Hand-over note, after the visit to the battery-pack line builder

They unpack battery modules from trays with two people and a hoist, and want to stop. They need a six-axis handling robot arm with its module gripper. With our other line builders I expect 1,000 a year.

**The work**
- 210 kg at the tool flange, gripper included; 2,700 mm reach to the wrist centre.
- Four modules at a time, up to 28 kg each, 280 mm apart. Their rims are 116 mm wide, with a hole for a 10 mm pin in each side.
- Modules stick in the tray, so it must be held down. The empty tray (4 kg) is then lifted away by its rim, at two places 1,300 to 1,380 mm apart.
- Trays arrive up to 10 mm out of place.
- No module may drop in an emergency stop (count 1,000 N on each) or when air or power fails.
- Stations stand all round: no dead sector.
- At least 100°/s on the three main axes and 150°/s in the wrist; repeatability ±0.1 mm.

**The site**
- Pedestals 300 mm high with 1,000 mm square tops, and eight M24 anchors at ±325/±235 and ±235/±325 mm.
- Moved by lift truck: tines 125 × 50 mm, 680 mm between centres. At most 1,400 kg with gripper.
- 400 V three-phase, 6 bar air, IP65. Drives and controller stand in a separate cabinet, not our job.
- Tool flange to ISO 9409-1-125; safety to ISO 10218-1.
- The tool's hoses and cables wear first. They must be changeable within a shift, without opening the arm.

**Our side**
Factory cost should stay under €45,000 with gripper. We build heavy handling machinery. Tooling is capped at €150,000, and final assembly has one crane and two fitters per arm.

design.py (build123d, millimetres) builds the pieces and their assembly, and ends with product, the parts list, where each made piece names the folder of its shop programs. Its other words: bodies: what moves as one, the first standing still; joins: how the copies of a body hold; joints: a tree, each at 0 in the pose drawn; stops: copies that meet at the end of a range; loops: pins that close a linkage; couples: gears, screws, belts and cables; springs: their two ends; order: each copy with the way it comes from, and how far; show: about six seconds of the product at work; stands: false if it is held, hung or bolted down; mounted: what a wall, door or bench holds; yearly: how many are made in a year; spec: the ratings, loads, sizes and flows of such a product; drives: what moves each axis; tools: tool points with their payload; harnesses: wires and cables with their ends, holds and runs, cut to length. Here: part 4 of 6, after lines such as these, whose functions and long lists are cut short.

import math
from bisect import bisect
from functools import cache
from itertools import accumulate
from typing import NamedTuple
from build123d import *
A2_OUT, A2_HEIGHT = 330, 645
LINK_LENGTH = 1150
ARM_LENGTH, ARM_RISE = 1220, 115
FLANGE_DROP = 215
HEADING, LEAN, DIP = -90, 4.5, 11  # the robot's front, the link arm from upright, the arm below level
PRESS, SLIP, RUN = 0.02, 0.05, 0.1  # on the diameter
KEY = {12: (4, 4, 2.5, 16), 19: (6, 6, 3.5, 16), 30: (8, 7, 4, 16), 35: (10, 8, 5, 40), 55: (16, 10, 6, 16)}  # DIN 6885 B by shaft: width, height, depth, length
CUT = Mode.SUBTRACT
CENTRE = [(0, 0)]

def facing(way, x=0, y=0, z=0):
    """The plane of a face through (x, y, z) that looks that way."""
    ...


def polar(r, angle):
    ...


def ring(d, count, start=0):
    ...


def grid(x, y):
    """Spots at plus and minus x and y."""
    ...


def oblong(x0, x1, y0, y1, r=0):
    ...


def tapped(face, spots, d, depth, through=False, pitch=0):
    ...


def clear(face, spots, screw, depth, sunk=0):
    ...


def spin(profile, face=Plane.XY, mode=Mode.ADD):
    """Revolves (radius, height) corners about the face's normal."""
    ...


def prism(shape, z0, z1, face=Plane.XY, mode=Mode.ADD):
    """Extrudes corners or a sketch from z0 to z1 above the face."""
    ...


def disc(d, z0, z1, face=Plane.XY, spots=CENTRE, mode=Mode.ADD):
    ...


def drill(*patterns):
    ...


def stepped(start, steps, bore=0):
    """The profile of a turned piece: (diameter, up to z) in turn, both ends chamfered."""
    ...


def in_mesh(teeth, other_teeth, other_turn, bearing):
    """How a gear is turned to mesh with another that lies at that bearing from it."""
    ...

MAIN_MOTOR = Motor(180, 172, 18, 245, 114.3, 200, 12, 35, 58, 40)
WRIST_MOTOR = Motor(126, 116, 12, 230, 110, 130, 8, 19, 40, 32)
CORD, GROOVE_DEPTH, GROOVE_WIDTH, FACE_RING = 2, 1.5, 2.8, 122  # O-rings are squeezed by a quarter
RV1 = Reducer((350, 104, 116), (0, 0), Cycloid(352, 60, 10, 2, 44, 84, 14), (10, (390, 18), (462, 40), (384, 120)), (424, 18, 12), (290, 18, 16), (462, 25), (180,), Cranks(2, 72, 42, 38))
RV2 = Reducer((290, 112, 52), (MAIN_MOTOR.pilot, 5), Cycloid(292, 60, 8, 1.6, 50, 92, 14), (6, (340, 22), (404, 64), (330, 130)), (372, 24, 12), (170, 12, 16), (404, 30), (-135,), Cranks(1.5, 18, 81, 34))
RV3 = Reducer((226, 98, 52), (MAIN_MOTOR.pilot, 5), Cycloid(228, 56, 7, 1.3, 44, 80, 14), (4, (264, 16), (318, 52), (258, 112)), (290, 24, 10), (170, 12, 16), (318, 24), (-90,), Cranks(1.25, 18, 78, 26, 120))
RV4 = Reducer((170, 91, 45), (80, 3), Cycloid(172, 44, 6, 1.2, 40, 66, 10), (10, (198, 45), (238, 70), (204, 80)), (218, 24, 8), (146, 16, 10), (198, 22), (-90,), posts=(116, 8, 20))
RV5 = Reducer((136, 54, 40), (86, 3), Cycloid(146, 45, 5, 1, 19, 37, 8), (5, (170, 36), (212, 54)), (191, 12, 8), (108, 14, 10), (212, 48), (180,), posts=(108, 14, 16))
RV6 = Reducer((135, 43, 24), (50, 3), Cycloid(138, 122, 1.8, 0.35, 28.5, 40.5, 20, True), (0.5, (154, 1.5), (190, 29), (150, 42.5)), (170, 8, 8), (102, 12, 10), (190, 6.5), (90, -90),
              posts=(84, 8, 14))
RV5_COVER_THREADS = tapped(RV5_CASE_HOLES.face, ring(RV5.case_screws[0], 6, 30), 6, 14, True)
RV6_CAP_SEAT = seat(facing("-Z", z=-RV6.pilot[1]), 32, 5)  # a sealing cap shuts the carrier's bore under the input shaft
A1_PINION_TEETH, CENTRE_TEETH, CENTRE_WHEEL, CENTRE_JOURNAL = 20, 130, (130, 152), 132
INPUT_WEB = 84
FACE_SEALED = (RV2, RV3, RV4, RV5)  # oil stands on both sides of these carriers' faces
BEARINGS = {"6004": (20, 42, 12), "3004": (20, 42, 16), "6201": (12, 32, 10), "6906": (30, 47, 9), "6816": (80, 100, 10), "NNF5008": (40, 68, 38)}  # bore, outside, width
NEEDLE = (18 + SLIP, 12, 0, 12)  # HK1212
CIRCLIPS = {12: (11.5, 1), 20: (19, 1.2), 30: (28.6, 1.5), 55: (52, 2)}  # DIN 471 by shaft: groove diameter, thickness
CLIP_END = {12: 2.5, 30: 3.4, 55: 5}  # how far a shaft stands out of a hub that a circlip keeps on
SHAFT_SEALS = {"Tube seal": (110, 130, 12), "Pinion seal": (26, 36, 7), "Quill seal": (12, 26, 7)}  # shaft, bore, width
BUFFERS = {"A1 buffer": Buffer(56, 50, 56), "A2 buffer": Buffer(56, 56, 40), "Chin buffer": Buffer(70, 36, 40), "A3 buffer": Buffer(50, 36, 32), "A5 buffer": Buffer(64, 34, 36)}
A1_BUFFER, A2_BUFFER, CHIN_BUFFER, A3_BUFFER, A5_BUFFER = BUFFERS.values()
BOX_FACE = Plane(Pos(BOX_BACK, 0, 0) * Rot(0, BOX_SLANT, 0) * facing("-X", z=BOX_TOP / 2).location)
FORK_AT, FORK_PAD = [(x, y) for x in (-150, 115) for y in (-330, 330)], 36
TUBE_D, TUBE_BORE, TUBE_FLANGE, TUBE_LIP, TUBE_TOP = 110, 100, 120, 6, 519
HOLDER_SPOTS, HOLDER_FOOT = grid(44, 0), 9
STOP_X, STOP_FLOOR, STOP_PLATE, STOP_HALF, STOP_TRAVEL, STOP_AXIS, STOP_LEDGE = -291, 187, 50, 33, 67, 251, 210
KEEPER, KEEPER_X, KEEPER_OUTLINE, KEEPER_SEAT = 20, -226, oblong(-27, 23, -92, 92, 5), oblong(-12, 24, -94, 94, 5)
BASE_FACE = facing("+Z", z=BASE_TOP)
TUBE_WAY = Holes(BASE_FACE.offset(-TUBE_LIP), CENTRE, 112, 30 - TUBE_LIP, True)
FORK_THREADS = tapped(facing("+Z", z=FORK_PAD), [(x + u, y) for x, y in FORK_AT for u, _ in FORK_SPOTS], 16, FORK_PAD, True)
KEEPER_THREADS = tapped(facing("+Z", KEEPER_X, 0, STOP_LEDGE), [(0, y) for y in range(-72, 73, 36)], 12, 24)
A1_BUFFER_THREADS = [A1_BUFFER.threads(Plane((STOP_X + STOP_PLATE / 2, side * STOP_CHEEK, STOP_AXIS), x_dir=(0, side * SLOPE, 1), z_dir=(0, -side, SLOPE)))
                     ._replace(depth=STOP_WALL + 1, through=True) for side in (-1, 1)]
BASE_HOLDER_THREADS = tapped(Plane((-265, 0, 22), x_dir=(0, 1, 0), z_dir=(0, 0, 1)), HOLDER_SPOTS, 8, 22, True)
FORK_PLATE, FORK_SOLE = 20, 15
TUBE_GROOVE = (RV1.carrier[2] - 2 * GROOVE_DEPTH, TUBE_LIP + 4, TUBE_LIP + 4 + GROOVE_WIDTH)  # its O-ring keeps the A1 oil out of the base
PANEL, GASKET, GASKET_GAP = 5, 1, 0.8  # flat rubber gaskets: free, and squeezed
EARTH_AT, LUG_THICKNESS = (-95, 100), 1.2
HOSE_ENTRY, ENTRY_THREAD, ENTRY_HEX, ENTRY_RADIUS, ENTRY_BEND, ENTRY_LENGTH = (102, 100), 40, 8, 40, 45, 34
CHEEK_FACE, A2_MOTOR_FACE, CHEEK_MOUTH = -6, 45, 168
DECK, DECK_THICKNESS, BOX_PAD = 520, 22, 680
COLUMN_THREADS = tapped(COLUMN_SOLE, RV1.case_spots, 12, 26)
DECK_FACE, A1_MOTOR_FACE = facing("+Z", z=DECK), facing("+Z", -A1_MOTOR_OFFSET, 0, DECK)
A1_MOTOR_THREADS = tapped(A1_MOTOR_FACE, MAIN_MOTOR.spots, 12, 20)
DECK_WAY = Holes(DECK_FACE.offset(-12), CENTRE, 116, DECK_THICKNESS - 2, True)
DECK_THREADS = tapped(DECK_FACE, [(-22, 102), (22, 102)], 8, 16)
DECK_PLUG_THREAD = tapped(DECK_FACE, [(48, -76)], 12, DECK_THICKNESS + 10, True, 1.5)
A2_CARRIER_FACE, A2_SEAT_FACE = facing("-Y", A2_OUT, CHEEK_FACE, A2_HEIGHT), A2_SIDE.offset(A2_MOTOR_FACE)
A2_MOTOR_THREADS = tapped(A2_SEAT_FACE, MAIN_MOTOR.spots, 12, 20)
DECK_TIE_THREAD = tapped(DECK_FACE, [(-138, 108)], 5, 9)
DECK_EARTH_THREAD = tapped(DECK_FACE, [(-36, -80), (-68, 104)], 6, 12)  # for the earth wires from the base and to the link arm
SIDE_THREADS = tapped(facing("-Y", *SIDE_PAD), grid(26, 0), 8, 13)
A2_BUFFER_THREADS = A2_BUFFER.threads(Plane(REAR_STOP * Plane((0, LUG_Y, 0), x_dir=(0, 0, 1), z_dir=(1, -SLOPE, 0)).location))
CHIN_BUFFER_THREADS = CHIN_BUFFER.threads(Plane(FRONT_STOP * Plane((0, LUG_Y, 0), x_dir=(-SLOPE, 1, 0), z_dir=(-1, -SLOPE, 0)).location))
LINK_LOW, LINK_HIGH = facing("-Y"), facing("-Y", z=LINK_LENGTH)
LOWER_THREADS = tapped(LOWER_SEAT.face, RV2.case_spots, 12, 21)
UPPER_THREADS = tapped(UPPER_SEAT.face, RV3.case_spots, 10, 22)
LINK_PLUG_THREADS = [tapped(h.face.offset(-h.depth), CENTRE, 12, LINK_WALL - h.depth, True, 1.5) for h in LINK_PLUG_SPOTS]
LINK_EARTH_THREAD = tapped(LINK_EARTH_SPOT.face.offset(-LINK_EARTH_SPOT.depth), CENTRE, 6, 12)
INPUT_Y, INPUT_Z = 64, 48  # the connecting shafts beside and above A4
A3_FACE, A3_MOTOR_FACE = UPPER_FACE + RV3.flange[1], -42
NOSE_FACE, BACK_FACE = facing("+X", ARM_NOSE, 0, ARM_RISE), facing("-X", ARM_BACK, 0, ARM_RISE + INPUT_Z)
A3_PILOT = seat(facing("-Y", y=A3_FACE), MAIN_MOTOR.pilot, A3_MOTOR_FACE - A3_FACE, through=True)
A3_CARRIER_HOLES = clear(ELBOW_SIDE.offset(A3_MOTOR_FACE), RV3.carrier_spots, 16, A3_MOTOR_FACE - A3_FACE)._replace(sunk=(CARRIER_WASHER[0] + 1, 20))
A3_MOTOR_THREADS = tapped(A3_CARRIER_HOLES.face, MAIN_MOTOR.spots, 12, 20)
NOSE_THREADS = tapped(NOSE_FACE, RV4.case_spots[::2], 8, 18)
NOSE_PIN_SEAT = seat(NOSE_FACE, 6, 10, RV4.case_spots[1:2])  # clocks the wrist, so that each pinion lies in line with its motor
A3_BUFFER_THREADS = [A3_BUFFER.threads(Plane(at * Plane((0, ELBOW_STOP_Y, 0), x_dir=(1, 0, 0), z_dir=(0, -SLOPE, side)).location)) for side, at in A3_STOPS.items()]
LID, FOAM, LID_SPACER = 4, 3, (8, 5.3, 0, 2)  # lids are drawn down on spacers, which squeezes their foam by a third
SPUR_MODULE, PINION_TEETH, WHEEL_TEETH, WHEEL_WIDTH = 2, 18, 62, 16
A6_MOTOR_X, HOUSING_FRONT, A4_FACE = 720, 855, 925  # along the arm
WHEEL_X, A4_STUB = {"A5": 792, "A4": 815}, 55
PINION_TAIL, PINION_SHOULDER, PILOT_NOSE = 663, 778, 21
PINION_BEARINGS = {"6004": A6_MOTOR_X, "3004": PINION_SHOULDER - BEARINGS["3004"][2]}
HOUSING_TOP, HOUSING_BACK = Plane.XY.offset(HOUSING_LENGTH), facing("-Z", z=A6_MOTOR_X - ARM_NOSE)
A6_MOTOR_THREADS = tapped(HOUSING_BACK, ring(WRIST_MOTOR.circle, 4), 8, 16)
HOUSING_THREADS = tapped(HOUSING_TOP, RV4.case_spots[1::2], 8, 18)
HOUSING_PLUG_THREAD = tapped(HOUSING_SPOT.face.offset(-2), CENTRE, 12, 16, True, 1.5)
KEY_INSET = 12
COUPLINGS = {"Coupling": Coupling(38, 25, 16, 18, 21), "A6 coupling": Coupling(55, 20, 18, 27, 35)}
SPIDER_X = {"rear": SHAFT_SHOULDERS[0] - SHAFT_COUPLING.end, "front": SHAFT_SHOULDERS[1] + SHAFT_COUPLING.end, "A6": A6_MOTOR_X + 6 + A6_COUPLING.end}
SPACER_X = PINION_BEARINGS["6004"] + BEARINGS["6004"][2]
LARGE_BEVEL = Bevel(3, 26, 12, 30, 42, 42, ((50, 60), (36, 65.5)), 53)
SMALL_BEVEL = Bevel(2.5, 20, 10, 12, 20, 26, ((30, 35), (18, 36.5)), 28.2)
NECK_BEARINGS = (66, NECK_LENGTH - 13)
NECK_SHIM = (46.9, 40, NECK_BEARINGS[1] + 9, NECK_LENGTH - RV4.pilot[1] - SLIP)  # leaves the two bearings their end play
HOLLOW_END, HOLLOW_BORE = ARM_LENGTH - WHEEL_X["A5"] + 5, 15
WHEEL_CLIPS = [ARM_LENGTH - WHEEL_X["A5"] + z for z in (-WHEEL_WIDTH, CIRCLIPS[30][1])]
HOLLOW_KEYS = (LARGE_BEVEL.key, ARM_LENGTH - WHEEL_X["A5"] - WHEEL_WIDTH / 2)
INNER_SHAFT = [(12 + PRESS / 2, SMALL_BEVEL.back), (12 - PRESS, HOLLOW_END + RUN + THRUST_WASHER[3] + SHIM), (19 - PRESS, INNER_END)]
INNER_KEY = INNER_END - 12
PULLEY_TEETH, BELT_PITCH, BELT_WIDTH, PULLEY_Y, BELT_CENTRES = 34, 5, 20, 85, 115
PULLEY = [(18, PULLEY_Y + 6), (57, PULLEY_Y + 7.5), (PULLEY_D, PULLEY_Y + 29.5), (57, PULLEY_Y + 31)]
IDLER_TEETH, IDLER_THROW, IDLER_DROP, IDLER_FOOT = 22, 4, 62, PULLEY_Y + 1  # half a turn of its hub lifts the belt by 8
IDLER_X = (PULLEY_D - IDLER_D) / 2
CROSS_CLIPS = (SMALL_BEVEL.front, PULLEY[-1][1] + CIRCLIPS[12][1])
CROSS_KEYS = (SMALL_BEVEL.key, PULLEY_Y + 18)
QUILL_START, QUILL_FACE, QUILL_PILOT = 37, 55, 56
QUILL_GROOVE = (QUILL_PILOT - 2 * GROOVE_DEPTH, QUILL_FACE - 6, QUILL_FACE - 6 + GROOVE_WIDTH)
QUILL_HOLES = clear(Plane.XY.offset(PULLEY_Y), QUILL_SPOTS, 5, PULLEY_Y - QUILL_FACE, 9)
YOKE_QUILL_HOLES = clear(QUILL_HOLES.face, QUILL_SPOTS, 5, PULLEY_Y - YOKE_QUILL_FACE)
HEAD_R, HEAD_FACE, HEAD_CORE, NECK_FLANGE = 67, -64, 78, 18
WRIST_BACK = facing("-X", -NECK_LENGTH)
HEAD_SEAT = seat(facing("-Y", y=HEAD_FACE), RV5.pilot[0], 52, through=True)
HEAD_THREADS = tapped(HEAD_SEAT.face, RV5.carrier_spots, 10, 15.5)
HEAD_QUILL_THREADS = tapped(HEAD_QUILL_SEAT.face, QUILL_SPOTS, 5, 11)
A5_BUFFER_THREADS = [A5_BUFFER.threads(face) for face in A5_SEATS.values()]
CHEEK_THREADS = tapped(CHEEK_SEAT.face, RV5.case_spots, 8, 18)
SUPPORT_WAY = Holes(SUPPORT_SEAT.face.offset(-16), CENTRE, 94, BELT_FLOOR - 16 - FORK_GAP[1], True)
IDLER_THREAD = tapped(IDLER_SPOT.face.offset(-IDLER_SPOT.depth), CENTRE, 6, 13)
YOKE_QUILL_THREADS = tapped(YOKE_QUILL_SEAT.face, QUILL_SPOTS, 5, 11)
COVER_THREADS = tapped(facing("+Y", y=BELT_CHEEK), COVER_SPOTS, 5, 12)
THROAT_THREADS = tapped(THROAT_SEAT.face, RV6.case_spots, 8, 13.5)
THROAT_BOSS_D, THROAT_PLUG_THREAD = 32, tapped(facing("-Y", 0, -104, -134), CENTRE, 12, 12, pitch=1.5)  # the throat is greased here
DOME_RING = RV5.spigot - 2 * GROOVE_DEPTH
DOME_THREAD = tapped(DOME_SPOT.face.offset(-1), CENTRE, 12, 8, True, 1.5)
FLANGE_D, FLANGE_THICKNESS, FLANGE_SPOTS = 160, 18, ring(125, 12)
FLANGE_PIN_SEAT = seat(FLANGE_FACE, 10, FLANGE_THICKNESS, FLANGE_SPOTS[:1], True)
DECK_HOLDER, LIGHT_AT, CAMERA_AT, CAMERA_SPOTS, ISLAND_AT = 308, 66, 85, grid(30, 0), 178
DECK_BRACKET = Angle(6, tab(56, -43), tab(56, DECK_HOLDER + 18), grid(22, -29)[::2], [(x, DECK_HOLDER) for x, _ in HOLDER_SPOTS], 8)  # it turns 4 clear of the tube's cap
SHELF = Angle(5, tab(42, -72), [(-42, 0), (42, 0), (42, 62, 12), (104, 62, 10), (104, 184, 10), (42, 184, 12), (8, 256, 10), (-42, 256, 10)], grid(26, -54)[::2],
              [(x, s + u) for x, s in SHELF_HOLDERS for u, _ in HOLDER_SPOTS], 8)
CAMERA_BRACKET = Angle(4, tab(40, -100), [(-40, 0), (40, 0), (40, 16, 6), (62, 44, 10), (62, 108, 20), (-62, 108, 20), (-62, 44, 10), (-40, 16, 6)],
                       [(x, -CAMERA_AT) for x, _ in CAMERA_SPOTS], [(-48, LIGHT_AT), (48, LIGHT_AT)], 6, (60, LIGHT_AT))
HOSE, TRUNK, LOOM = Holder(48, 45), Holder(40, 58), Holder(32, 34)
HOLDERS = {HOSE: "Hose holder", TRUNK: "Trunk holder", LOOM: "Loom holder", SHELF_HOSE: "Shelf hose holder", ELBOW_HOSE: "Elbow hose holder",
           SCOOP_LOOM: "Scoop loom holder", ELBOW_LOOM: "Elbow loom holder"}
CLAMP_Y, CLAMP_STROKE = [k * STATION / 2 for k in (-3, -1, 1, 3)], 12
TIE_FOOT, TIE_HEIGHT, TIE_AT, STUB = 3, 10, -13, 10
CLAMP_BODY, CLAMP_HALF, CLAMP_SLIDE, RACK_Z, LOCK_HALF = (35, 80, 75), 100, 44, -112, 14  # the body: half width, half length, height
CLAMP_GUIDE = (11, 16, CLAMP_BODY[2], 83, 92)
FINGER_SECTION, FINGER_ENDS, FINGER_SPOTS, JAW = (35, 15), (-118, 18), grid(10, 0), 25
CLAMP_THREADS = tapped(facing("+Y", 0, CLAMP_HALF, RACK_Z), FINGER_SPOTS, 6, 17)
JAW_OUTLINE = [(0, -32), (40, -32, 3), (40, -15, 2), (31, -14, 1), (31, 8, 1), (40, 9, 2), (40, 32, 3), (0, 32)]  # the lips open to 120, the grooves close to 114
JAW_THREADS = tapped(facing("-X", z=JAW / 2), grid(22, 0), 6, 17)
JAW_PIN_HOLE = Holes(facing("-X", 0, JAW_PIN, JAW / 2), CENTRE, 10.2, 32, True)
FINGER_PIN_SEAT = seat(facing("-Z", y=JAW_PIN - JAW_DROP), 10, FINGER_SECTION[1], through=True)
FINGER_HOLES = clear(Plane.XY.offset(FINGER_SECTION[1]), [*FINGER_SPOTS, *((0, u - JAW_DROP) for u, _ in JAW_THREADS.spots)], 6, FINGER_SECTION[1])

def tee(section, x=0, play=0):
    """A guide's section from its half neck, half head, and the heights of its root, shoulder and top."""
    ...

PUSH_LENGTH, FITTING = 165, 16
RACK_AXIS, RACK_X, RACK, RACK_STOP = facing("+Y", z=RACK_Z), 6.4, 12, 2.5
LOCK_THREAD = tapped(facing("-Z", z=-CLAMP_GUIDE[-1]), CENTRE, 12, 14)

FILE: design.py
@cache
def make_clamp_lock():
    """Houses the pinion between the two racks. A spring sets its lock, and air at a port of its own frees it."""
    half = (RACK + SLIP) / 2
    with BuildPart() as lock:
        prism(oblong(-21, 21, -LOCK_HALF, LOCK_HALF, 2), RACK_Z - 12, -CLAMP_GUIDE[-1])
        disc(LOCK_THREAD.d, 2 - LOCK_THREAD.depth, 0, LOCK_THREAD.face)
        spin(stepped(-1, [(20, 12), (12, 18)]), facing("+X", 21, 0, RACK_Z + 2))
        prism(oblong(-RACK_X - half, RACK_X + half, -half, half), -LOCK_HALF, LOCK_HALF, RACK_AXIS, CUT)
    return lock.part


@cache
def make_clamp_switch():
    """It senses the piston when the jaws have shut on a rim."""
    with BuildPart() as switch:
        spin(stepped(-10, [(8, FITTING)]))
        prism(ring(15, 6), 0, 4)
    return switch.part


@cache
def make_clamp_slide():
    """It is of one piece with its rack; the ends of the notch in the rack's back end the stroke."""
    front, back, heights = RACK_X - RACK / 2, RACK_X + RACK / 2, (RACK_Z - RACK / 2, RACK_Z + RACK / 2)
    with BuildPart() as slide:
        prism(oblong(-24, 24, CLAMP_BODY[2] + 2, FINGER_ENDS[1] - RACK_Z, 3), CLAMP_HALF - CLAMP_SLIDE, CLAMP_HALF, facing("+Y"))
        prism(tee(CLAMP_GUIDE, play=SLIP), 0, CLAMP_HALF, facing("+Y"), CUT)
        prism(oblong(front, back + RACK_STOP, -LOCK_HALF - 6, CLAMP_HALF - CLAMP_SLIDE), *heights)
        prism(oblong(back, back + RACK_STOP, -LOCK_HALF, LOCK_HALF + CLAMP_STROKE), *heights, mode=CUT)
        drill(CLAMP_THREADS)
    return slide.part


@cache
def make_finger():
    w, t = FINGER_SECTION
    with BuildPart() as finger:
        prism(oblong(-w / 2, w / 2, *FINGER_ENDS), 0, t)
        drill(FINGER_HOLES, FINGER_PIN_SEAT)
    return finger.part


@cache
def make_jaw():
    with BuildPart() as jaw:
        prism(JAW_OUTLINE, 0, JAW)
        drill(JAW_THREADS, JAW_PIN_HOLE)
    return jaw.part


@cache
def make_end_stop():
    """Finds the wall of the tray before the last finger does."""
    with BuildPart() as stop:
        spin(stepped(-15, [(20, 55), (8, 102), (18, 114)]))
    return stop.part


LIGHT_D, CAMERA_OUT = 140, LIGHT_AT + CAMERA_BRACKET.radius
CAMERA_FOOT, CAMERA_SOCKET = 6, facing("-Y", 0, -93, CAMERA_OUT)
LIGHT_THREADS = tapped(facing("-Z"), grid(48, 0), 6, 10, True)
ISLAND_THREADS = tapped(facing("-Z"), grid(32, 22), 6, 12, True)
VALVE_FACE, INLET_FACE = facing("-Y", y=-58), facing("+X", 82, -20, 33)
LIGHT_OUTPUTS, SWITCH_INPUTS = [(-62, 28), (-62, 56)], [(x, z) for x in (-26, -44) for z in (28, 56)]
VALVE_SPOTS, LOCK_VALVE_SPOTS = [(x, z) for x in range(-8, 73, 16) for z in (28, 56)], [(x, 10) for x in range(10, 65, 18)]
BUS_SPOTS = [(34, 0), (-26, 0)]  # inlet and outlet


@cache
def make_camera():
    """Its foot lies on z = 0, and it looks along +y."""
    axis = facing("+Y", 0, -45, CAMERA_OUT)
    with BuildPart() as camera:
        prism(oblong(-38, 38, -10, 10, 3), 0, CAMERA_FOOT)
        prism(oblong(-14, 14, -39, 10, 3), 0, CAMERA_FOOT + 4)
        prism(oblong(-14, 14, -39, -31, 2), 0, CAMERA_OUT)
        prism(oblong(-22, 22, -22, 22, 4), -48, 14, axis)
        spin([(0, 14), (17, 14), (17, 30), (21, 30), (21, 56), (19, 56), (19, 70), (22, 70), (22, 100), (17, 100), (15, 94), (0, 94)], axis)
        disc(12, 0, STUB, CAMERA_SOCKET)
        drill(clear(Plane.XY.offset(CAMERA_FOOT), CAMERA_SPOTS, 6, CAMERA_FOOT))
    return camera.part


@cache
def make_ring_light():
    with BuildPart() as light:
        spin([(28, 0), (LIGHT_D / 2, 0, 3), (LIGHT_D / 2, 24), (66, 24), (66, 20), (30, 20), (30, 24), (28, 24)])
        drill(LIGHT_THREADS)
    return light.part


@cache
def make_valve_island():
    """Its back lies on z = 0; y points up."""
    with BuildPart() as island:
        prism(oblong(-100, 82, -58, 42, 3), 0, 66)
        prism(oblong(-100, -46, -58, 56, 4), 0, 84)  # fieldbus node
        for x in range(-34, 65, 14):  # eight slices of two valves each
            prism(oblong(x - 6, x + 6, -50, 56, 2), 10, 80)
        disc(9, 0, STUB, VALVE_FACE, LOCK_VALVE_SPOTS)
        disc(12, 0, STUB, VALVE_FACE, [*VALVE_SPOTS, *LIGHT_OUTPUTS, *SWITCH_INPUTS])
        disc(12, 0, STUB, INLET_FACE, BUS_SPOTS)
        disc(20, 0, STUB, INLET_FACE)
        drill(ISLAND_THREADS)
    return island.part


@cache
def make_regulator():
    """The island's regulator plate with its locking knob. It gives the four pushers 1.8 bar: 1,900 N in all, less than the robot's payload."""
    with BuildPart() as regulator:
        prism(oblong(73, 82, -50, 40, 2), 66, 80)
        spin(stepped(80, [(8, 83), (16, 97)]), facing("+Z", 77.5, 20))
    return regulator.part


@cache
def make_tie_mount():
    """A screwed saddle; the bundle lies along x over its bridge."""
    with BuildPart() as mount:
        prism(oblong(-20, 7, -7, 7, 2), 0, TIE_FOOT)
        prism(oblong(-20, -6, -5, 5, 1), 0, TIE_HEIGHT)
        prism(oblong(TIE_AT - 3, TIE_AT + 3, -8, 8), TIE_HEIGHT - 5, TIE_HEIGHT - 2, mode=CUT)
        drill(clear(Plane.XY.offset(TIE_FOOT), CENTRE, 5, TIE_FOOT))
    return mount.part


# ================================================================ where everything stands
BASE = Rot(0, 0, HEADING)
LINK = BASE * Pos(A2_OUT, 0, A2_HEIGHT) * Rot(0, LEAN, 0)
ARM = LINK * Pos(0, 0, LINK_LENGTH) * Rot(0, DIP - LEAN, 0)
WRIST = ARM * Pos(ARM_LENGTH, 0, ARM_RISE)
SWING = WRIST * Rot(0, -DIP, 0)
TOOL = SWING * Pos(0, 0, -FLANGE_DROP)
FLIP = Rot(180, 0, 0)

ORANGE, BLACK, STEEL, ZINC, ALU, DARK = "#e8401a paint", "black paint", "steel", "zinc steel", "aluminium", "black plastic"
IRON, CAST_ALU, BAR_ALU, SHEET_ALU, PROFILE_ALU = "ductile iron", "aluminium A356", "aluminium 6061-T6", "aluminium 5052-H32", "aluminium 6063-T6"
MILD, S355, C45, ALLOY, ACETAL = "mild steel S235", "structural steel S355", "steel C45", "alloy steel 42CrMo4", "acetal (POM)"

PIECES, PLACES, BODIES, JOINS = {}, {}, {"base": []}, []


def on(frame, face, lift=0, turn=0):
    return frame * face.location * Pos(0, 0, lift) * Rot(0, 0, turn)


def at_holes(frame, holes, lift=0):
    return [on(frame, holes.face) * Pos(*spot, lift) for spot in holes.spots]


def point(frame, x=0, y=0, z=0):
    return [round(v, 4) for v in (frame * Pos(x, y, z)).position]


def way(frame, x=0, y=0, z=0):
    return [round(v, 6) for v in (frame * Pos(x, y, z)).position - frame.position]


def place_of(copy):
    name, _, number = copy.rpartition("-")
    return PLACES[name][int(number) - 1]


def made(name, material, finish, *threads, **more):
    PIECES[name] = {"folder": name.lower().replace(" ", "_"), "material": material, "finish": finish, **more}
    if threads:
        PIECES[name]["threads"] = [t for group in threads for t in group]


def bought(name, what, finish=STEEL, grams=0, *threads, **more):
    PIECES[name] = {"bought": what, "finish": finish, **({"grams": grams} if grams else {}), **more}
    if threads:
        PIECES[name]["threads"] = [t for group in threads for t in group]


def female(holes):
    return [{"male": False, "d": holes.d, "pitch": holes.pitch, "from": point(at), "to": point(at, z=-holes.depth)} for at in at_holes(Location(), holes)]


def male(d, pitch, z0, z1):
    return [{"male": True, "d": d, "pitch": pitch, "from": [0, 0, z0], "to": [0, 0, z1]}]


def stud(holes):
    """The thread that goes into those holes, 2 short of their depth."""
    return [{**thread, "male": True} for thread in female(holes._replace(depth=holes.depth - 2))]


def fit(name, body, *places, **join):
    """Places copies of a piece on a body, joined as press="Shaft-1" says, and gives their names."""
    known = PLACES.setdefault(name, [])
    copies = [f"{name}-{len(known) + k + 1}" for k in range(len(places))]
    known += places
    BODIES.setdefault(body, []).extend(copies)
    JOINS.extend([copy, other, how] for copy in copies for how, other in join.items())
    return copies


def put(copies, travel=0, **towards):
    """A step of assembly: the copies come from their own +z (or -z, if travel is negative), unless another way is given."""
    if not travel:
        return {"put": copies, **towards}
    source = towards.get("source") or way(place_of(copies[0]), z=math.copysign(1, travel))
    return {"put": copies, "from": source, "travel": abs(travel)}


def screws(body, frames, threads, grip, length, painted=False):
    """The step that drives cap screws into tapped holes through a grip of that thickness.

    All go in with locking compound, those of the reducers are of grade 12.9, and some are sprayed over with the robot."""
    name = f"{'Painted screw' if painted else 'Screw'} M{threads.d}x{length}"
    bought(name, f"ISO4762 M{threads.d}x{length}", ORANGE if painted else "blackened steel")
    return put(fit(name, body, *(at for frame in (frames if isinstance(frames, list) else [frames]) for at in at_holes(frame, threads, grip))), length + 2)


def hinge(name, parent, child, where, limits=None, now=0):
    return {"name": name, "type": "hinge", "on": parent, "moves": child, "at": point(where), "axis": way(where, z=1), **({"range": [v - now for v in limits]} if limits else {})}


def slide(name, parent, child, where, limits):
    return {**hinge(name, parent, child, where, limits), "type": "slide"}


def couple(follows, drive, ratio, *between, **more):
    return {"follows": follows, "drive": drive, "ratio": ratio, "between": list(between), **more}


def from_the_side(step, frame):
    """Two steps for a ring of screws round the frame's z axis that lies under an overhang."""
    right = [copy for copy in step["put"] if (frame.inverse() * place_of(copy)).position.X > 1]
    lift = [c * (step["travel"] + 14) for c in step["from"]]
    return [put(copies, path=[lift, way(frame, x=out)]) for copies, out in ((right, 200), ([c for c in step["put"] if c not in right], -200))]


def turn_between(frame, other):
    x, y, _ = way(frame.inverse() * other, x=1)
    return math.degrees(math.atan2(y, x))


def group(name, steps, source, travel):
    return [{"group": name, "steps": steps}, {"put": ["@" + name], "from": source, "travel": travel}]


# ---------------------------------------------------------------- bought units
MOTORS = {MAIN_MOTOR: ("Main", "AC servomotor 8.5 kW 400 V 27 N m 18 A, 3000 rpm rated, 5000 at most, with 24 V brake, resolver and oil-tight shaft", (6500, 10500, 5200, 2300, 300)),
          WRIST_MOTOR: ("Wrist", "AC servomotor 2.8 kW 400 V 9 N m 7 A, 3000 rpm rated, 5000 at most, with 24 V brake, resolver and oil-tight shaft", (3000, 4400, 2000, 1000, 300))}
for kind, (size, what, grams) in MOTORS.items():
    bought(f"{size} motor", what, BLACK, grams[0], female(kind.sockets))
    for part, finish, weight in zip(("stator", "rotor", "brake", "resolver"), ("copper", STEEL, "blackened steel", "brass"), grams[1:]):
        bought(f"{size} {part}", what, finish, weight, *([female(kind.shaft_thread)] if part == "rotor" else []))
REDUCERS = {  # kind, rated N m, ratio; grams of case, carrier, input, disc, main bearing and crankshaft
    "A1": (RV1, "hollow two-stage", 4900, 234, (24000, 46000, 1100, 7700, 1700, 1750)), "A2": (RV2, "two-stage", 7000, 270, (31000, 38500, 800, 5900, 1400, 2100)),
    "A3": (RV3, "two-stage", 5000, 243, (16000, 19000, 650, 3200, 1100, 1100)), "A4": (RV4, "hollow", 1200, 43, (6500, 11000, 800, 1550, 420)),
    "A5": (RV5, "flat", 1200, 45, (4100, 3500, 800, 730, 210)), "A6": (RV6, "flat crossed-roller", 700, 121, (2850, 2850, 235, 550, 520))}
for axis, (rv, kind, torque, ratio, grams) in REDUCERS.items():
    what = f"{kind} cycloidal reducer {torque} N m {ratio}:1"
    bought(f"{axis} reducer case", what, ORANGE, grams[0], *map(female, (rv.gauge_thread, *rv.port_threads)), *([female(RV5_COVER_THREADS)] if rv == RV5 else []))
    bought(f"{axis} reducer carrier", what, ORANGE if rv == RV4 else "blackened steel", grams[1], *([] if rv == RV5 else [female(rv.carrier_holes)]))
    bought(f"{axis} lip seal", what, "black rubber", material="rubber FKM")
    bought(f"{axis} gauge cartridge", f"gauge cartridge M8x1 with cap, pin {rv.gauge_pin:g} long", "brass", 9, male(8, 1, 0, -8))
    for part, weight in zip(("reducer input", "cycloid disc", "main bearing", "crankshaft"), grams[2:]):
        bought(f"{axis} {part}", what, STEEL, weight)
bought("A1 centre gear", PIECES["A1 reducer case"]["bought"], STEEL, 8800)
BEARING_KINDS = {"NNF5008": "double-row cylindrical roller", "3004": "double-row angular-contact ball"}
for number in BEARINGS:
    for part in ("inner", "outer"):
        bought(f"Bearing {number} {part}", f"{BEARING_KINDS.get(number, 'ball')} bearing {number}-2RS", material="steel")
for shaft in (12, 19, 30):
    bought(f"Key {KEY[shaft][0]}", "DIN 6885 B parallel key {0}x{1}x{3}".format(*KEY[shaft]), material="steel")
for name, sizes in SHAFT_SEALS.items():
    bought(name, "radial shaft seal {}x{}x{} FKM".format(*sizes), "black rubber", material="rubber FKM")
bought("Nut M8", "ISO7040 M8", ZINC)
bought("Nut M10", "ISO4032 M10", ZINC)
bought("Lid spacer", "spacer ring 8x5.3x2", ZINC, material="steel")
bought("Motor socket", "M23 swivelling angle socket, contacts up to 6 mm2", "nickel", 70, male(16, 1.5, 0, -7))
bought("Screw plug", "DIN 908 screw plug M12x1.5 with sealing ring", ZINC, 12, male(12, 1.5, 0, -8))

for kind, name in HOLDERS.items():
    bought(name, f"hinged cable clamp {kind.bore} with rubber liner, PA6", DARK, 3 * kind.bore)
bought("Tie mount", "screw-on cable tie mount, PA66", DARK, 2)
for name, kind in BUFFERS.items():
    bought(name, "polyurethane block buffer {}x{}x{}, 95 Shore A, on a {} mm steel plate".format(*kind), "#d2481e plastic" if kind in (CHIN_BUFFER, A5_BUFFER) else "#e6dfcd plastic",
           round(kind.long * kind.wide * (kind.height + 33) / 900))
SOCKETS, DRIVEN_BY, CAM_ANGLE, GEAR_JOINTS, GEAR_COUPLES = {}, {}, {}, [], []


def o_ring(bore, body, where, travel, cord=CORD):
    size = f"{bore:g}x{cord}"
    bought(f"O-ring {size}", f"ORING {size}", "black rubber", material="rubber FKM")
    return put(fit(f"O-ring {size}", body, where), travel)


def motor(axis, m, body, frame, threads, where, rotor_at, swivel=180, hub_steps=()):
    """The steps that fit a servomotor with its sockets for power and resolver; a main motor carries its reducer's input gear, a wrist motor a coupling's hub."""
    size, rotor = MOTORS[m][0], f"{axis} rotor"
    parts = [fit(f"{size} {part}", *((rotor, rotor_at) if part == "rotor" else (body, where)))[0] for part in ("motor", "stator", "rotor", "brake", "resolver")]
    DRIVEN_BY[axis] = [parts[0], parts[2]]
    SOCKETS[axis] = fit("Motor socket", body, *(at * Rot(0, 0, swivel) for at in at_holes(where, m.sockets)))
    steps = [put(parts), put(SOCKETS[axis], 12), *hub_steps]
    if m == MAIN_MOTOR:
        steps += [o_ring(FACE_RING, body, where * Pos(0, 0, GROOVE_DEPTH / 2), -70), put(fit(f"{axis} reducer input", rotor, rotor_at), -70),
                  screws(rotor, rotor_at, m.shaft_thread, INPUT_WEB, 100)]
    return [*group(f"{axis} motor", steps, way(where, z=1), 300), screws(body, frame, threads, m.flange, 35 if m == MAIN_MOTOR else 25)]


def reducer(axis, carrier_body, carrier_at, case_body, case_at, sense, input_at=None):
    """The steps of a reducer as it is delivered, with its discs in mesh. Sense is 1 where the axis turns the case forward on the carrier."""
    rv = REDUCERS[axis][0]
    c, ratio = rv.stage, sense * rv.stage.pins
    angle = CAM_ANGLE[axis] = 90 + c.pins * turn_between(carrier_at, case_at)
    carrier, case = fit(f"{axis} reducer carrier", carrier_body, carrier_at)[0], fit(f"{axis} reducer case", case_body, case_at)[0]
    parts = [carrier, case, *fit(f"{axis} lip seal", case_body, case_at), *fit(f"{axis} main bearing", case_body, *(case_at * Pos(0, 0, z) for z in c.bearings))]
    for k, spot in enumerate(rv.cranks.spots if rv.cranks else []):
        name, where = f"{axis} crank {k + 1}", carrier_at * Pos(*spot) * Rot(0, 0, angle)
        parts += fit(f"{axis} crankshaft", name, where)
        GEAR_JOINTS.append(hinge(name, carrier_body, name, where))
        GEAR_COUPLES.append(couple(name, f"{axis} crank 1", 1, parts[-1], f"{axis} cycloid disc-1", unit=True) if k else couple(name, axis, ratio, f"{axis} cycloid disc-1", case, unit=True))
    if input_at:
        parts += fit(f"{axis} reducer input", f"{axis} input", input_at)
        CAM_ANGLE[axis] -= turn_between(carrier_at, input_at)
    for k, side in enumerate((1, -1)):
        name, where = f"{axis} disc {k + 1}", carrier_at * Pos(*polar(side * c.throw, angle), c.middle)
        parts += fit(f"{axis} cycloid disc", name, where * FLIP if k else where)
        GEAR_JOINTS.append(hinge(name, f"{axis} input", name, where) if input_at else hinge(name, f"{axis} crank 1", name, where * Pos(*rv.cranks.spots[0])))
        GEAR_COUPLES.append(couple(name, axis, -ratio, parts[-1], carrier if axis in ("A4", "A6") else case, unit=True))
    return [put(parts), o_ring(rv.spigot - 2 * GROOVE_DEPTH, case_body, case_at * Pos(0, 0, rv.groove), -70 if rv == RV5 else 120),
            *([o_ring(FACE_RING, carrier_body, carrier_at * Pos(0, 0, GROOVE_DEPTH / 2), -40)] if rv in FACE_SEALED else []),
            put(fit(f"{axis} gauge cartridge", case_body, on(case_at, rv.gauge_thread.face)), rv.gauge_pin + 3), *(plug(case_body, case_at, port) for port in rv.port_threads)]


def sun_turn(axis):
    """How a main reducer's sun gear is turned on its carrier."""
    cranks = REDUCERS[axis][0].cranks
    return in_mesh(cranks.sun, cranks.planet, CAM_ANGLE[axis], 0)


def bearing(number, where, shaft, shaft_body, housing_body):
    """The inner ring is tight on its shaft; the outer one slides into an H7 seat."""
    return [*fit(f"Bearing {number} inner", shaft_body, where, press=shaft), *fit(f"Bearing {number} outer", housing_body, where)]


def circlip(shaft_d, body, frame, z, shaft):
    return fit(f"Circlip {shaft_d}", body, frame * Pos(0, 0, z), snap=shaft)


def key(shaft_d, body, frame, z, shaft):
    return put(fit(f"Key {KEY[shaft_d][0]}", body, frame * Pos(0, 0, z), press=shaft), 10, source=way(frame, x=1))


def plug(body, frame, threads):
    return put(fit("Screw plug", body, *at_holes(frame, threads)), 12)


def dowels(body, frame, seats, length, proud, into):
    """The step that presses dowel pins into reamed holes, until they stand that far out."""
    name = f"Dowel {seats.d}x{length}"
    bought(name, f"ISO2338 {seats.d}x{length}")
    return put(fit(name, body, *at_holes(frame, seats, proud - length), press=into), length + 2)


def buffers(name, body, frame, patterns):
    """The steps that screw a block buffer onto each abutment."""
    return [step for threads in patterns for step in (put(fit(name, body, on(frame, threads.face)), 10), {**screws(body, frame, threads, BUFFERS[name].plate, 16), "travel": BUFFERS[name].height + 12})]


HOLDS = {}


def holder(name, kind, body, frame, threads):
    """The steps that screw a conduit holder onto a pair of tapped holes, or bolt it through a bracket."""
    (u0, v0), (u1, v1) = threads.spots
    where = on(frame, threads.face) * Pos((u0 + u1) / 2, (v0 + v1) / 2) * Rot(0, 0, math.degrees(math.atan2(v1 - v0, u1 - u0)))
    copies = fit(HOLDERS[kind], body, where)
    HOLDS[name] = {"by": copies[0], "at": point(where * kind.head), "along": way(where * kind.head, y=1)}
    if threads.pitch:
        return [put(copies, 30), screws(body, frame, threads, HOLDER_FOOT, 20)]
    nuts = fit("Nut M8", body, *(at * FLIP for at in at_holes(frame, threads, -threads.depth)))
    return [put(copies, 30), screws(body, frame, threads._replace(d=8), HOLDER_FOOT, 25), put(nuts, 13)]


def lid(name, gasket, body, frame, threads):
    """The steps that close an opening with a foam gasket, spacers and a flat lid."""
    gap = LID_SPACER[3]
    return [put(fit(gasket, body, on(frame, threads.face)), 20), put(fit("Lid spacer", body, *at_holes(frame, threads)), 10),
            put(fit(name, body, on(frame, threads.face, gap)), 20), screws(body, frame, threads, gap + LID, 14)]


def ties(names, body, frame, threads, radius, turn=0):
    """The steps that screw on a tie mount for each name; the bundle has that radius."""
    copies = fit("Tie mount", body, *(at * Rot(0, 0, turn) for at in at_holes(frame, threads)))
    HOLDS.update({name: {"tie": copy, "at": point(place_of(copy), TIE_AT, 0, TIE_HEIGHT + radius), "along": way(place_of(copy), x=1)} for name, copy in zip(names, copies)})
    return [put(copies, 15), screws(body, frame, threads, TIE_FOOT, 10)]


UP = [0, 0, 1]

# ---------------------------------------------------------------- base and A1
made("Base", IRON, BLACK)
made("Cable tube", S355, STEEL)
made("Stop slider", S355, ZINC)
made("Stop keeper", S355, ZINC)
made("Fork slot", S355, ZINC)
made("Fork sole", S355, ZINC)
made("Connector plate", MILD, ZINC)
made("Column", IRON, ORANGE)
made("Deck bracket", MILD, ZINC)
made("Hose shelf", S355, BLACK)
bought("Power socket", "heavy-duty modular bulkhead socket 24 B with sealed back, IP65: 12 contacts 40 A 690 V, 12 of 16 A 500 V, 12 of 10 A 250 V", ALU, 520)
BULKHEADS = {"data": "Data socket", "bus": "Bus socket", "cam1": "Network socket", "cam2": "Network socket", "air": "Air union"}
for name, what in (("Data socket", "coupler M12, 4 pins, A-coded"), ("Bus socket", "coupler M12, 4 pins, B-coded"), ("Network socket", "coupler M12, 8 pins, X-coded"),
                   ("Air union", "push-in union for 12 mm hose")):
    bought(name, f"M20 bulkhead {what}", "nickel", 60, male(20, 1.5, 0, -16))
bought("Lock nut", "lock nut M20x1.5", "nickel", 12, female(tapped(Plane.XY.offset(5), CENTRE, 20, 5, True, 1.5)))
bought("Hose fitting", "45 degree conduit fitting NW36 M40x1.5, PA6, IP66", DARK, 60, male(ENTRY_THREAD, 1.5, 0, -14))
bought("Fitting nut", "lock nut M40x1.5", "nickel", 30, female(tapped(Plane.XY.offset(6), CENTRE, ENTRY_THREAD, 6, True, 1.5)))
bought("Tube cap", "conical membrane grommet 100/48", "black rubber", material="rubber EPDM")

A1_AT, A1_MOTOR_AT, PANEL_AT = on(BASE, BASE_FACE), on(BASE, A1_MOTOR_FACE, turn=90), on(BASE, BOX_FACE, GASKET_GAP)
DECK_BRACKET_AT = BASE * Pos(0, TRUNK.height + DECK_BRACKET.back.origin.Y, DECK) * Rot(0, 0, 180)
SHELF_AT = on(BASE, SIDE_THREADS.face) * Pos(0, -SHELF.foot_spots[0][1])
A1_STEPS = reducer("A1", "base", A1_AT, "column", A1_AT, 1)
A1_STEPS[0]["put"] += fit("A1 centre gear", "A1 centre gear", A1_AT * Rot(0, 0, sun_turn("A1")))
A1_ROTOR_AT = on(BASE, A1_MOTOR_FACE, turn=in_mesh(A1_PINION_TEETH, CENTRE_TEETH, sun_turn("A1"), 0))
STOP_AT = on(BASE, facing("+X", STOP_X, 0, STOP_FLOOR))
ORDER = [put(fit("Base", "base", BASE)), *buffers("A1 buffer", "base", BASE, A1_BUFFER_THREADS),
         *group("A1 stop", [put(fit("Stop slider", "A1 stop", STOP_AT)), put(fit("Stop keeper", "base", on(BASE, KEEPER_THREADS.face)), 20, source=way(BASE, x=1))], UP, 150),
         screws("base", BASE, KEEPER_THREADS, KEEPER, 40),
         *holder("base", TRUNK, "base", BASE, BASE_HOLDER_THREADS), put(fit("Cable tube", "base", on(BASE, TUBE_WAY.face)), 20),
         o_ring(TUBE_GROOVE[0], "base", on(BASE, TUBE_WAY.face, TUBE_GROOVE[1] + GROOVE_WIDTH / 2), 290),
         *group("column", [*A1_STEPS, put(fit("Column", "column", BASE), 130), screws("column", BASE, COLUMN_THREADS, 22, 45, True)], UP, 300),
         screws("base", A1_AT, RV1.carrier_holes, 28, 50),
         put(fit("Tube seal", "column", on(BASE, DECK_WAY.face), press="Column-1"), 20), plug("column", BASE, DECK_PLUG_THREAD),
         put(fit("Tube cap", "base", BASE * Pos(0, 0, TUBE_TOP), press="Cable tube-1"), 20),
         *ties(["lane"], "column", BASE, DECK_TIE_THREAD, 14), COLUMN_EARTH := screws("column", BASE, DECK_EARTH_THREAD, LUG_THICKNESS, 10),
         *motor("A1", MAIN_MOTOR, "column", BASE, A1_MOTOR_THREADS, A1_MOTOR_AT, A1_ROTOR_AT, 0),
         *group("deck bracket", [put(fit("Deck bracket", "column", DECK_BRACKET_AT)), *holder("deck", TRUNK, "column", DECK_BRACKET_AT, DECK_BRACKET.leg_holes)], UP, 300),
         screws("column", BASE, DECK_THREADS, DECK_BRACKET.t, 20), *buffers("A2 buffer", "column", BASE, [A2_BUFFER_THREADS]), *buffers("Chin buffer", "column", BASE, [CHIN_BUFFER_THREADS])]
for k, (x, y) in enumerate(FORK_AT):
    sole_at = BASE * Pos(x, y, FORK_PAD) * Rot(0, 0, 180 * (y < 0))
    sole = fit("Fork sole", "base", sole_at)
    slot = fit("Fork slot", "base", on(sole_at, facing("+X", -FORK_PLATE / 2, 0, FORK_SOLE)), weld=sole[0])  # MAG fillet welds
    ORDER += group(f"fork slot {k + 1}", [put(sole), put(slot, 20, source=UP)], UP, 20)
ORDER.append(screws("base", BASE, FORK_THREADS, FORK_SOLE, 50))

# ---------------------------------------------------------------- link arm, A2 and A3
made("Link arm", IRON, ORANGE)
made("Arm", CAST_ALU, ORANGE)
made("Service cover", SHEET_ALU, ORANGE)
bought("Carrier washer", "ISO7089 M16", "blackened steel")
bought("Grommet", "split cable grommet 60 for two cables, 10 and 5.4, IP65", "black rubber", material="rubber EPDM")
A2_AT, A2_MOTOR_AT = on(BASE, A2_CARRIER_FACE), on(BASE, A2_SEAT_FACE, turn=180)
A3_AT, A3_MOTOR_AT = on(ARM, A3_PILOT.face), on(ARM, A3_MOTOR_THREADS.face, turn=90)
LEFT, RIGHT = way(BASE, y=1), way(BASE, y=-1)
ORDER += group("link arm", [
    put(fit("Link arm", "link arm", LINK)),
    *group("A2 reducer", reducer("A2", "column", A2_AT, "link arm", on(LINK, LINK_LOW, -CHEEK_FACE, 45), -1), LEFT, 100),
    screws("link arm", LINK, LOWER_THREADS, 42, 60, True),
    *group("A3 reducer", reducer("A3", "arm", A3_AT, "link arm", on(LINK, LINK_HIGH, -A3_FACE), 1), LEFT, 100),
    screws("link arm", LINK, UPPER_THREADS, 36, 55), *(plug("link arm", LINK, threads) for threads in LINK_PLUG_THREADS),
    LINK_EARTH := screws("link arm", LINK, LINK_EARTH_THREAD, LUG_THICKNESS, 10)], RIGHT, 320)
ORDER += [screws("column", A2_AT, RV2.carrier_holes, 34, 60),
          *motor("A2", MAIN_MOTOR, "column", BASE, A2_MOTOR_THREADS, A2_MOTOR_AT, on(BASE, A2_SEAT_FACE, turn=-sun_turn("A2"))),
          *group("arm", [put(fit("Arm", "arm", ARM)), *buffers("A3 buffer", "arm", ARM, A3_BUFFER_THREADS)], LEFT, 120),
          put(fit("Carrier washer", "arm", *at_holes(ARM, A3_CARRIER_HOLES, -A3_CARRIER_HOLES.sunk[1])), 25),
          screws("arm", A3_AT, RV3.carrier_holes, 29, 55),
          *motor("A3", MAIN_MOTOR, "arm", ARM, A3_MOTOR_THREADS, A3_MOTOR_AT, on(ARM, A3_MOTOR_THREADS.face, turn=-sun_turn("A3")), 35)]

# ---------------------------------------------------------------- in-line wrist
for name in ("Wrist housing", "Dome cover", "Belt cover"):
    made(name, CAST_ALU, ORANGE)
for name in ("Wrist body", "Swing frame"):
    made(name, IRON, ORANGE)
for name in ("Hollow shaft", "Cross shaft"):
    made(name, ALLOY, STEEL)
for name in ("A4 wheel", "A5 wheel", "A4 pinion shaft", "A5 pinion shaft", "Inner shaft"):
    made(name, "case-hardening steel 16MnCr5", STEEL)
for name in ("Connecting shaft", "Yoke quill", "Quill", "Bearing spacer", "Tool flange"):
    made(name, C45, STEEL)
for (name, kind), hardness in zip(COUPLINGS.items(), ("64 Shore D", "92 Shore A")):
    what = f"backlash-free jaw coupling {kind.d}, {kind.torque} N m rated and twice that at most"
    bought(f"{name} hub", f"hub for {what}, bore 19 with keyway", ALU, 0, female(kind.thread), material=BAR_ALU)
    bought(f"{name} spider", f"elastomer spider {hardness} for {what}", "green plastic", material="TPE")
bought("Sealing cap", "rubber-cased end sealing cap 32x5 FKM", "black rubber", material="rubber FKM")
bought("Wheel bearing", "drawn cup needle bearing HK3012", material="steel")
bought("Large bevel", "hardened and ground mitre gear module 3, 26 teeth, bore 30 with keyway", material="steel")
bought("Small bevel", "hardened and ground mitre gear module 2.5, 20 teeth, bore 12 with keyway", material="steel")
bought("Pulley", "timing pulley HTD 34-5M-20, bore 12 with keyway", material="steel")
bought("Belt", "timing belt HTD 400-5M-20", "black rubber", 30, material="rubber CR")
for name in ("Idler hub", "Idler"):
    bought(name, "eccentric tension idler HTD 22-5M with sealed bearing", material="steel")
bought("Thrust washer", "steel-backed bronze thrust washer 12x24x1.5", "bronze", material="phosphor bronze")
bought("Needle bearing", "drawn cup needle bearing HK1212", material="steel")
for name, (outside, bore, z0, z1) in (("Large shim", LARGE_BEVEL.shim), ("Small shim", SMALL_BEVEL.shim), ("Neck shim", NECK_SHIM)):
    bought(name, f"shim ring {bore:.0f}x{outside:.0f}x{z1 - z0:.2g}, from a set in steps of 0.05", material="steel")
for shaft, (_, t) in CIRCLIPS.items():
    bought(f"Circlip {shaft}", f"DIN 471 circlip {shaft}x{t}", "blackened steel", material="spring steel")
bought("Set screw", "ISO4026 M6x8", "blackened steel")

FORWARD, BACKWARD = way(ARM, x=1), way(ARM, x=-1)
HOUSING_AT, A4_AT = on(ARM, NOSE_FACE), on(WRIST, WRIST_BACK)
A6_AT = TOOL * Pos(0, 0, FLANGE_THICKNESS)
HOLLOW_AT, INNER_AT = on(WRIST, facing("-X"), turn=180), on(WRIST, facing("-X"))
A6_SPIDER_AT = INNER_AT * Pos(0, 0, ARM_LENGTH - SPIDER_X["A6"])
A5_BEVEL_AT = on(WRIST, facing("-Y"), turn=180 + 180 / LARGE_BEVEL.teeth)
CROSS_AT = [on(WRIST, facing("+Y"), turn=180 + 180 / SMALL_BEVEL.teeth), on(SWING, facing("+Y", z=-BELT_CENTRES), turn=90)]
A6_BEVEL_AT = on(SWING, facing("-Z", z=-BELT_CENTRES), turn=-90 + 180 / SMALL_BEVEL.teeth)
IDLER_AT = on(SWING, facing("+Y", IDLER_X, 0, -IDLER_DROP))
INPUT_ANGLE = math.degrees(math.atan2(INPUT_Z, INPUT_Y))
WHEEL_TURN, INPUT_AT, REAR_MOTOR_AT = {"A4": 0, "A5": 180}, {}, {}
for axis, side, bearing_angle in (("A4", -1, 180 - INPUT_ANGLE), ("A5", 1, INPUT_ANGLE)):
    mesh = in_mesh(PINION_TEETH, WHEEL_TEETH, WHEEL_TURN[axis], bearing_angle + 180)
    INPUT_AT[axis] = on(ARM, facing("+X", 0, side * INPUT_Y, ARM_RISE + INPUT_Z), turn=mesh + 180 * (side > 0))
    REAR_MOTOR_AT[axis] = on(ARM, BACK_FACE) * Pos(side * INPUT_Y, 0) * Rot(0, 0, 90)


# Wheels, bevel gears and pulleys are keyed transition fits, each shut in by a circlip. The spur stage and the head run in oil, the throat in fluid grease, the belt dry.
# Their keys bear 40 MPa at rated torque and 86 at the peak; gear play leaves 0.4 arcmin at A5.
def wheel(axis, body):
    return put(fit(f"{axis} wheel", body, on(ARM, facing("+X", WHEEL_X[axis], 0, ARM_RISE), turn=WHEEL_TURN[axis])), -50)


def cross_shaft(k, name, holes, length, body, frame, threads):
    """A quill with its seals, bearings, cross shaft and bevel gear, screwed into the head or the yoke. The head's also carries the swing frame."""
    turning, quill_at = f"cross shaft {k + 1}", on(frame, threads.face, holes.depth - PULLEY_Y)
    (quill,), (shaft,) = fit(name, body, quill_at), fit("Cross shaft", turning, CROSS_AT[k])
    steps = [put([quill]), *([] if k else [put(bearing("6816", on(SWING, SUPPORT_WAY.face), quill, body, "swing"), -60)]),
             o_ring(QUILL_GROOVE[0], body, quill_at * Pos(0, 0, QUILL_GROOVE[1] + GROOVE_WIDTH / 2), -20),
             put(fit("Quill seal", body, quill_at * Pos(0, 0, PULLEY_Y - 18), press=quill), 25),
             put(bearing("6201", quill_at * Pos(0, 0, QUILL_START), shaft, turning, body), -15),
             *group(f"{turning} and bearing", [put([shaft]), put(bearing("6201", quill_at * Pos(0, 0, PULLEY_Y - 10), shaft, turning, body), 55)], way(CROSS_AT[k], z=1), 105),
             put(fit("Small shim", turning, CROSS_AT[k]), -30),
             *(key(12, turning, CROSS_AT[k], z, shaft) for z in CROSS_KEYS), put(fit("Small bevel", turning, CROSS_AT[k]), -30),
             put(circlip(12, turning, CROSS_AT[k], CROSS_CLIPS[0], shaft), -15)]
    return [*group(turning, steps, way(frame, y=1), 120), screws(body, frame, threads, holes.depth - holes.sunk[1], length)]


def hub(name, body, where, spider=None):
    """The steps that slide a coupling's hub onto its key and lock it. It plugs into that spider later, or else gets one of its own."""
    kind, copies = COUPLINGS[name], fit(f"{name} hub", body, where, **({"press": spider} if spider else {}))
    steps = [put(copies, -50), put(fit("Set screw", body, on(where, kind.thread.face, 8 - (kind.d - 19 + PRESS) / 2)), 22)]
    return steps if spider else [*steps, put(fit(f"{name} spider", body, where, press=copies[0]), -25)]


def through_head(copies, ahead):
    """The step for what comes in through the head's side, and slides back onto its shaft."""
    return put(copies, path=[way(WRIST, x=ahead), way(WRIST, y=-130)])


hollow, inner = fit("Hollow shaft", "hollow shaft", HOLLOW_AT)[0], fit("Inner shaft", "A6 rotor", INNER_AT)[0]
wheel_clips = [put(circlip(30, "hollow shaft", HOLLOW_AT, z, hollow), 30) for z in WHEEL_CLIPS]
WRIST_STEPS = [
    put(fit("Wrist body", "wrist", WRIST)),
    *group("hollow shaft", [
        put([hollow]), *(put(bearing("6906", HOLLOW_AT * Pos(0, 0, z), hollow, "hollow shaft", "wrist"), travel) for z, travel in zip(NECK_BEARINGS, (-50, 150))),
        *(put(fit("Needle bearing", "hollow shaft", HOLLOW_AT * Pos(0, 0, z), press=hollow), travel) for z, travel in ((LARGE_BEVEL.shaft_end, -20), (HOLLOW_END - NEEDLE[3], 20)))],
        BACKWARD, 280),
    put(fit("Neck shim", "wrist", HOLLOW_AT), 150), through_head(fit("Large shim", "hollow shaft", HOLLOW_AT), 38),
    put(key(30, "hollow shaft", HOLLOW_AT, HOLLOW_KEYS[0], hollow)["put"], path=[way(WRIST, y=-6), way(WRIST, x=45), way(WRIST, y=-130)]),
    through_head(fit("Large bevel", "hollow shaft", HOLLOW_AT), 38), through_head(circlip(30, "hollow shaft", HOLLOW_AT, LARGE_BEVEL.front, hollow), 30),
    *group("A4 reducer", [*reducer("A4", "wrist", A4_AT, "arm", A4_AT, 1, A4_AT),
                          put(fit("Wheel bearing", "A4 input", A4_AT * Pos(0, 0, A4_FACE - WHEEL_X["A4"] + CLIP_END[A4_STUB]), press="A4 reducer input-1"), 20)], BACKWARD, 150),
    *from_the_side(screws("wrist", A4_AT, RV4.carrier_holes, 18, 30, True), A4_AT), wheel("A4", "A4 input"),
    put(circlip(A4_STUB, "A4 input", A4_AT, A4_FACE - WHEEL_X["A4"] + CIRCLIPS[A4_STUB][1], "A4 reducer input-1"), 35),
    wheel_clips[0], key(30, "hollow shaft", HOLLOW_AT, HOLLOW_KEYS[1], hollow), wheel("A5", "hollow shaft"), wheel_clips[1],
    *group("inner shaft", [put([inner]), put(fit("Small shim", "A6 rotor", INNER_AT * Pos(0, 0, INNER_SHAFT[1][1] - SMALL_BEVEL.back)), -430),
                           put(fit("Thrust washer", "A6 rotor", INNER_AT * Pos(0, 0, HOLLOW_END + RUN)), -430)], BACKWARD, 450),
    through_head(fit("Thrust washer", "A6 rotor", INNER_AT * Pos(0, 0, SMALL_BEVEL.back)), 30), through_head(fit("Small shim", "A6 rotor", INNER_AT), 30),
    put(key(12, "A6 rotor", INNER_AT, SMALL_BEVEL.key, inner)["put"], path=[way(WRIST, y=6), way(WRIST, x=28), way(WRIST, y=-130)]),
    key(19, "A6 rotor", INNER_AT, INNER_KEY, inner),
    through_head(fit("Small bevel", "A6 rotor", INNER_AT), 24), through_head(circlip(12, "A6 rotor", INNER_AT, SMALL_BEVEL.front, inner), 15),
    *hub("A6 coupling", "A6 rotor", A6_SPIDER_AT * FLIP),
    *buffers("A5 buffer", "wrist", WRIST, A5_BUFFER_THREADS), put(fit("Swing frame", "swing", SWING), -180),
    *group("A5 reducer", [
        *reducer("A5", "wrist", on(WRIST, HEAD_SEAT.face), "swing", on(SWING, HEAD_SEAT.face), -1, A5_BEVEL_AT * Pos(0, 0, -HEAD_FACE)),
        put(fit("Large shim", "A5 input", A5_BEVEL_AT), -35), key(30, "A5 input", A5_BEVEL_AT, LARGE_BEVEL.key, "A5 reducer input-1"),
        put(fit("Large bevel", "A5 input", A5_BEVEL_AT), -35), put(circlip(30, "A5 input", A5_BEVEL_AT, LARGE_BEVEL.front, "A5 reducer input-1"), -20)], RIGHT, 100),
    screws("wrist", WRIST, HEAD_THREADS, 42, 55), screws("swing", SWING, CHEEK_THREADS, 9, 25),
    o_ring(DOME_RING, "swing", on(SWING, HEAD_SEAT.face, RV5.flange[1] + GROOVE_DEPTH / 2), 10),
    put(fit("Dome cover", "swing", on(SWING, HEAD_SEAT.face, RV5.flange[1])), 20), screws("swing", on(SWING, HEAD_SEAT.face), RV5_COVER_THREADS, 7, 16, True),
    plug("swing", place_of("Dome cover-1"), DOME_THREAD),
    *cross_shaft(0, "Quill", QUILL_HOLES, 30, "wrist", WRIST, HEAD_QUILL_THREADS), *cross_shaft(1, "Yoke quill", YOKE_QUILL_HOLES, 14, "swing", SWING, YOKE_QUILL_THREADS),

    *group("belt drive", [  # the endless belt is laid round both pulleys by hand, and the three slide on together
        put([fit("Pulley", f"cross shaft {k}", at)[0] for k, at in enumerate(CROSS_AT, 1)]), put(fit("Belt", "swing", on(SWING, facing("+Y"))), in_place="wound")], LEFT, 45),
    put([circlip(12, f"cross shaft {k}", at, CROSS_CLIPS[1], f"Cross shaft-{k}")[0] for k, at in enumerate(CROSS_AT, 1)], 15),
    put([*fit("Idler hub", "swing", IDLER_AT), *fit("Idler", "idler", IDLER_AT)], 40), screws("swing", SWING, IDLER_THREAD, PULLEY[-1][1] - IDLER_FOOT, 40),
    put(fit("Belt gasket", "swing", on(SWING, COVER_THREADS.face)), 20),
    put(fit("Belt cover", "swing", on(SWING, COVER_THREADS.face, GASKET_GAP)), 20), screws("swing", SWING, COVER_THREADS, 11 + GASKET_GAP, 20, True),
    *group("A6 reducer", [
        *reducer("A6", "tool", A6_AT, "swing", A6_AT, -1, A6_BEVEL_AT * Pos(0, 0, FLANGE_DROP - FLANGE_THICKNESS - BELT_CENTRES) * FLIP),
        put(fit("Small shim", "A6 input", A6_BEVEL_AT), -25), key(12, "A6 input", A6_BEVEL_AT, SMALL_BEVEL.key, "A6 reducer input-1"),
        put(fit("Small bevel", "A6 input", A6_BEVEL_AT), -25), put(circlip(12, "A6 input", A6_BEVEL_AT, SMALL_BEVEL.front, "A6 reducer input-1"), -15),
        put(fit("Sealing cap", "tool", on(A6_AT, RV6_CAP_SEAT.face), press="A6 reducer carrier-1"), 10)], way(SWING, z=-1), 60),
    screws("swing", SWING, THROAT_THREADS, 18.5, 30, True), plug("swing", SWING, THROAT_PLUG_THREAD),
    put(fit("Tool flange", "tool", TOOL), -15), screws("tool", A6_AT, RV6.carrier_holes, 7, 20),
    dowels("tool", TOOL, FLANGE_PIN_SEAT, 24, 9, "Tool flange-1")]
HOUSING_STEPS = [put(fit("Wrist housing", "arm", HOUSING_AT)), plug("arm", HOUSING_AT, HOUSING_PLUG_THREAD)]
for axis, where in INPUT_AT.items():
    rotor = f"{axis} rotor"
    (pinion,) = fit(f"{axis} pinion shaft", rotor, where)
    rear, front = (put(bearing(number, where * Pos(0, 0, x), pinion, rotor, "arm"), -75) for number, x in PINION_BEARINGS.items())
    HOUSING_STEPS += [put(fit("Pinion seal", "arm", where * Pos(0, 0, PINION_SHOULDER + 1), press="Wrist housing-1"), -75),
                      front, put(fit("Bearing spacer", "arm", where * Pos(0, 0, SPACER_X)), -60), rear, put([pinion], 200),
                      put(circlip(20, rotor, where, A6_MOTOR_X, pinion), -60), key(19, rotor, where, PINION_TAIL + KEY_INSET, pinion)]
WRIST_STEPS += [*group("wrist housing", HOUSING_STEPS, BACKWARD, 150), *from_the_side(screws("arm", HOUSING_AT, HOUSING_THREADS, 25, 40, True), A4_AT),
                o_ring(WRIST_MOTOR.pilot, "arm", on(HOUSING_AT, HOUSING_BACK, -GROOVE_DEPTH / 2), 70),
                *motor("A6", WRIST_MOTOR, "arm", HOUSING_AT, A6_MOTOR_THREADS, on(HOUSING_AT, HOUSING_BACK, turn=45), INNER_AT * Pos(0, 0, ARM_LENGTH - A6_MOTOR_X), 0,
                       hub("A6 coupling", "A6 rotor", A6_SPIDER_AT, "A6 coupling spider-1"))]
for axis, where in INPUT_AT.items():
    WRIST_STEPS += hub("Coupling", f"{axis} rotor", where * Pos(0, 0, SPIDER_X["front"]))
# The nose joint is made with flange sealant.
ORDER += [dowels("arm", ARM, NOSE_PIN_SEAT, 16, 7, "Arm-1"), *group("wrist", WRIST_STEPS, FORWARD, 260), *from_the_side(screws("arm", ARM, NOSE_THREADS, 165, 180, True), A4_AT)]
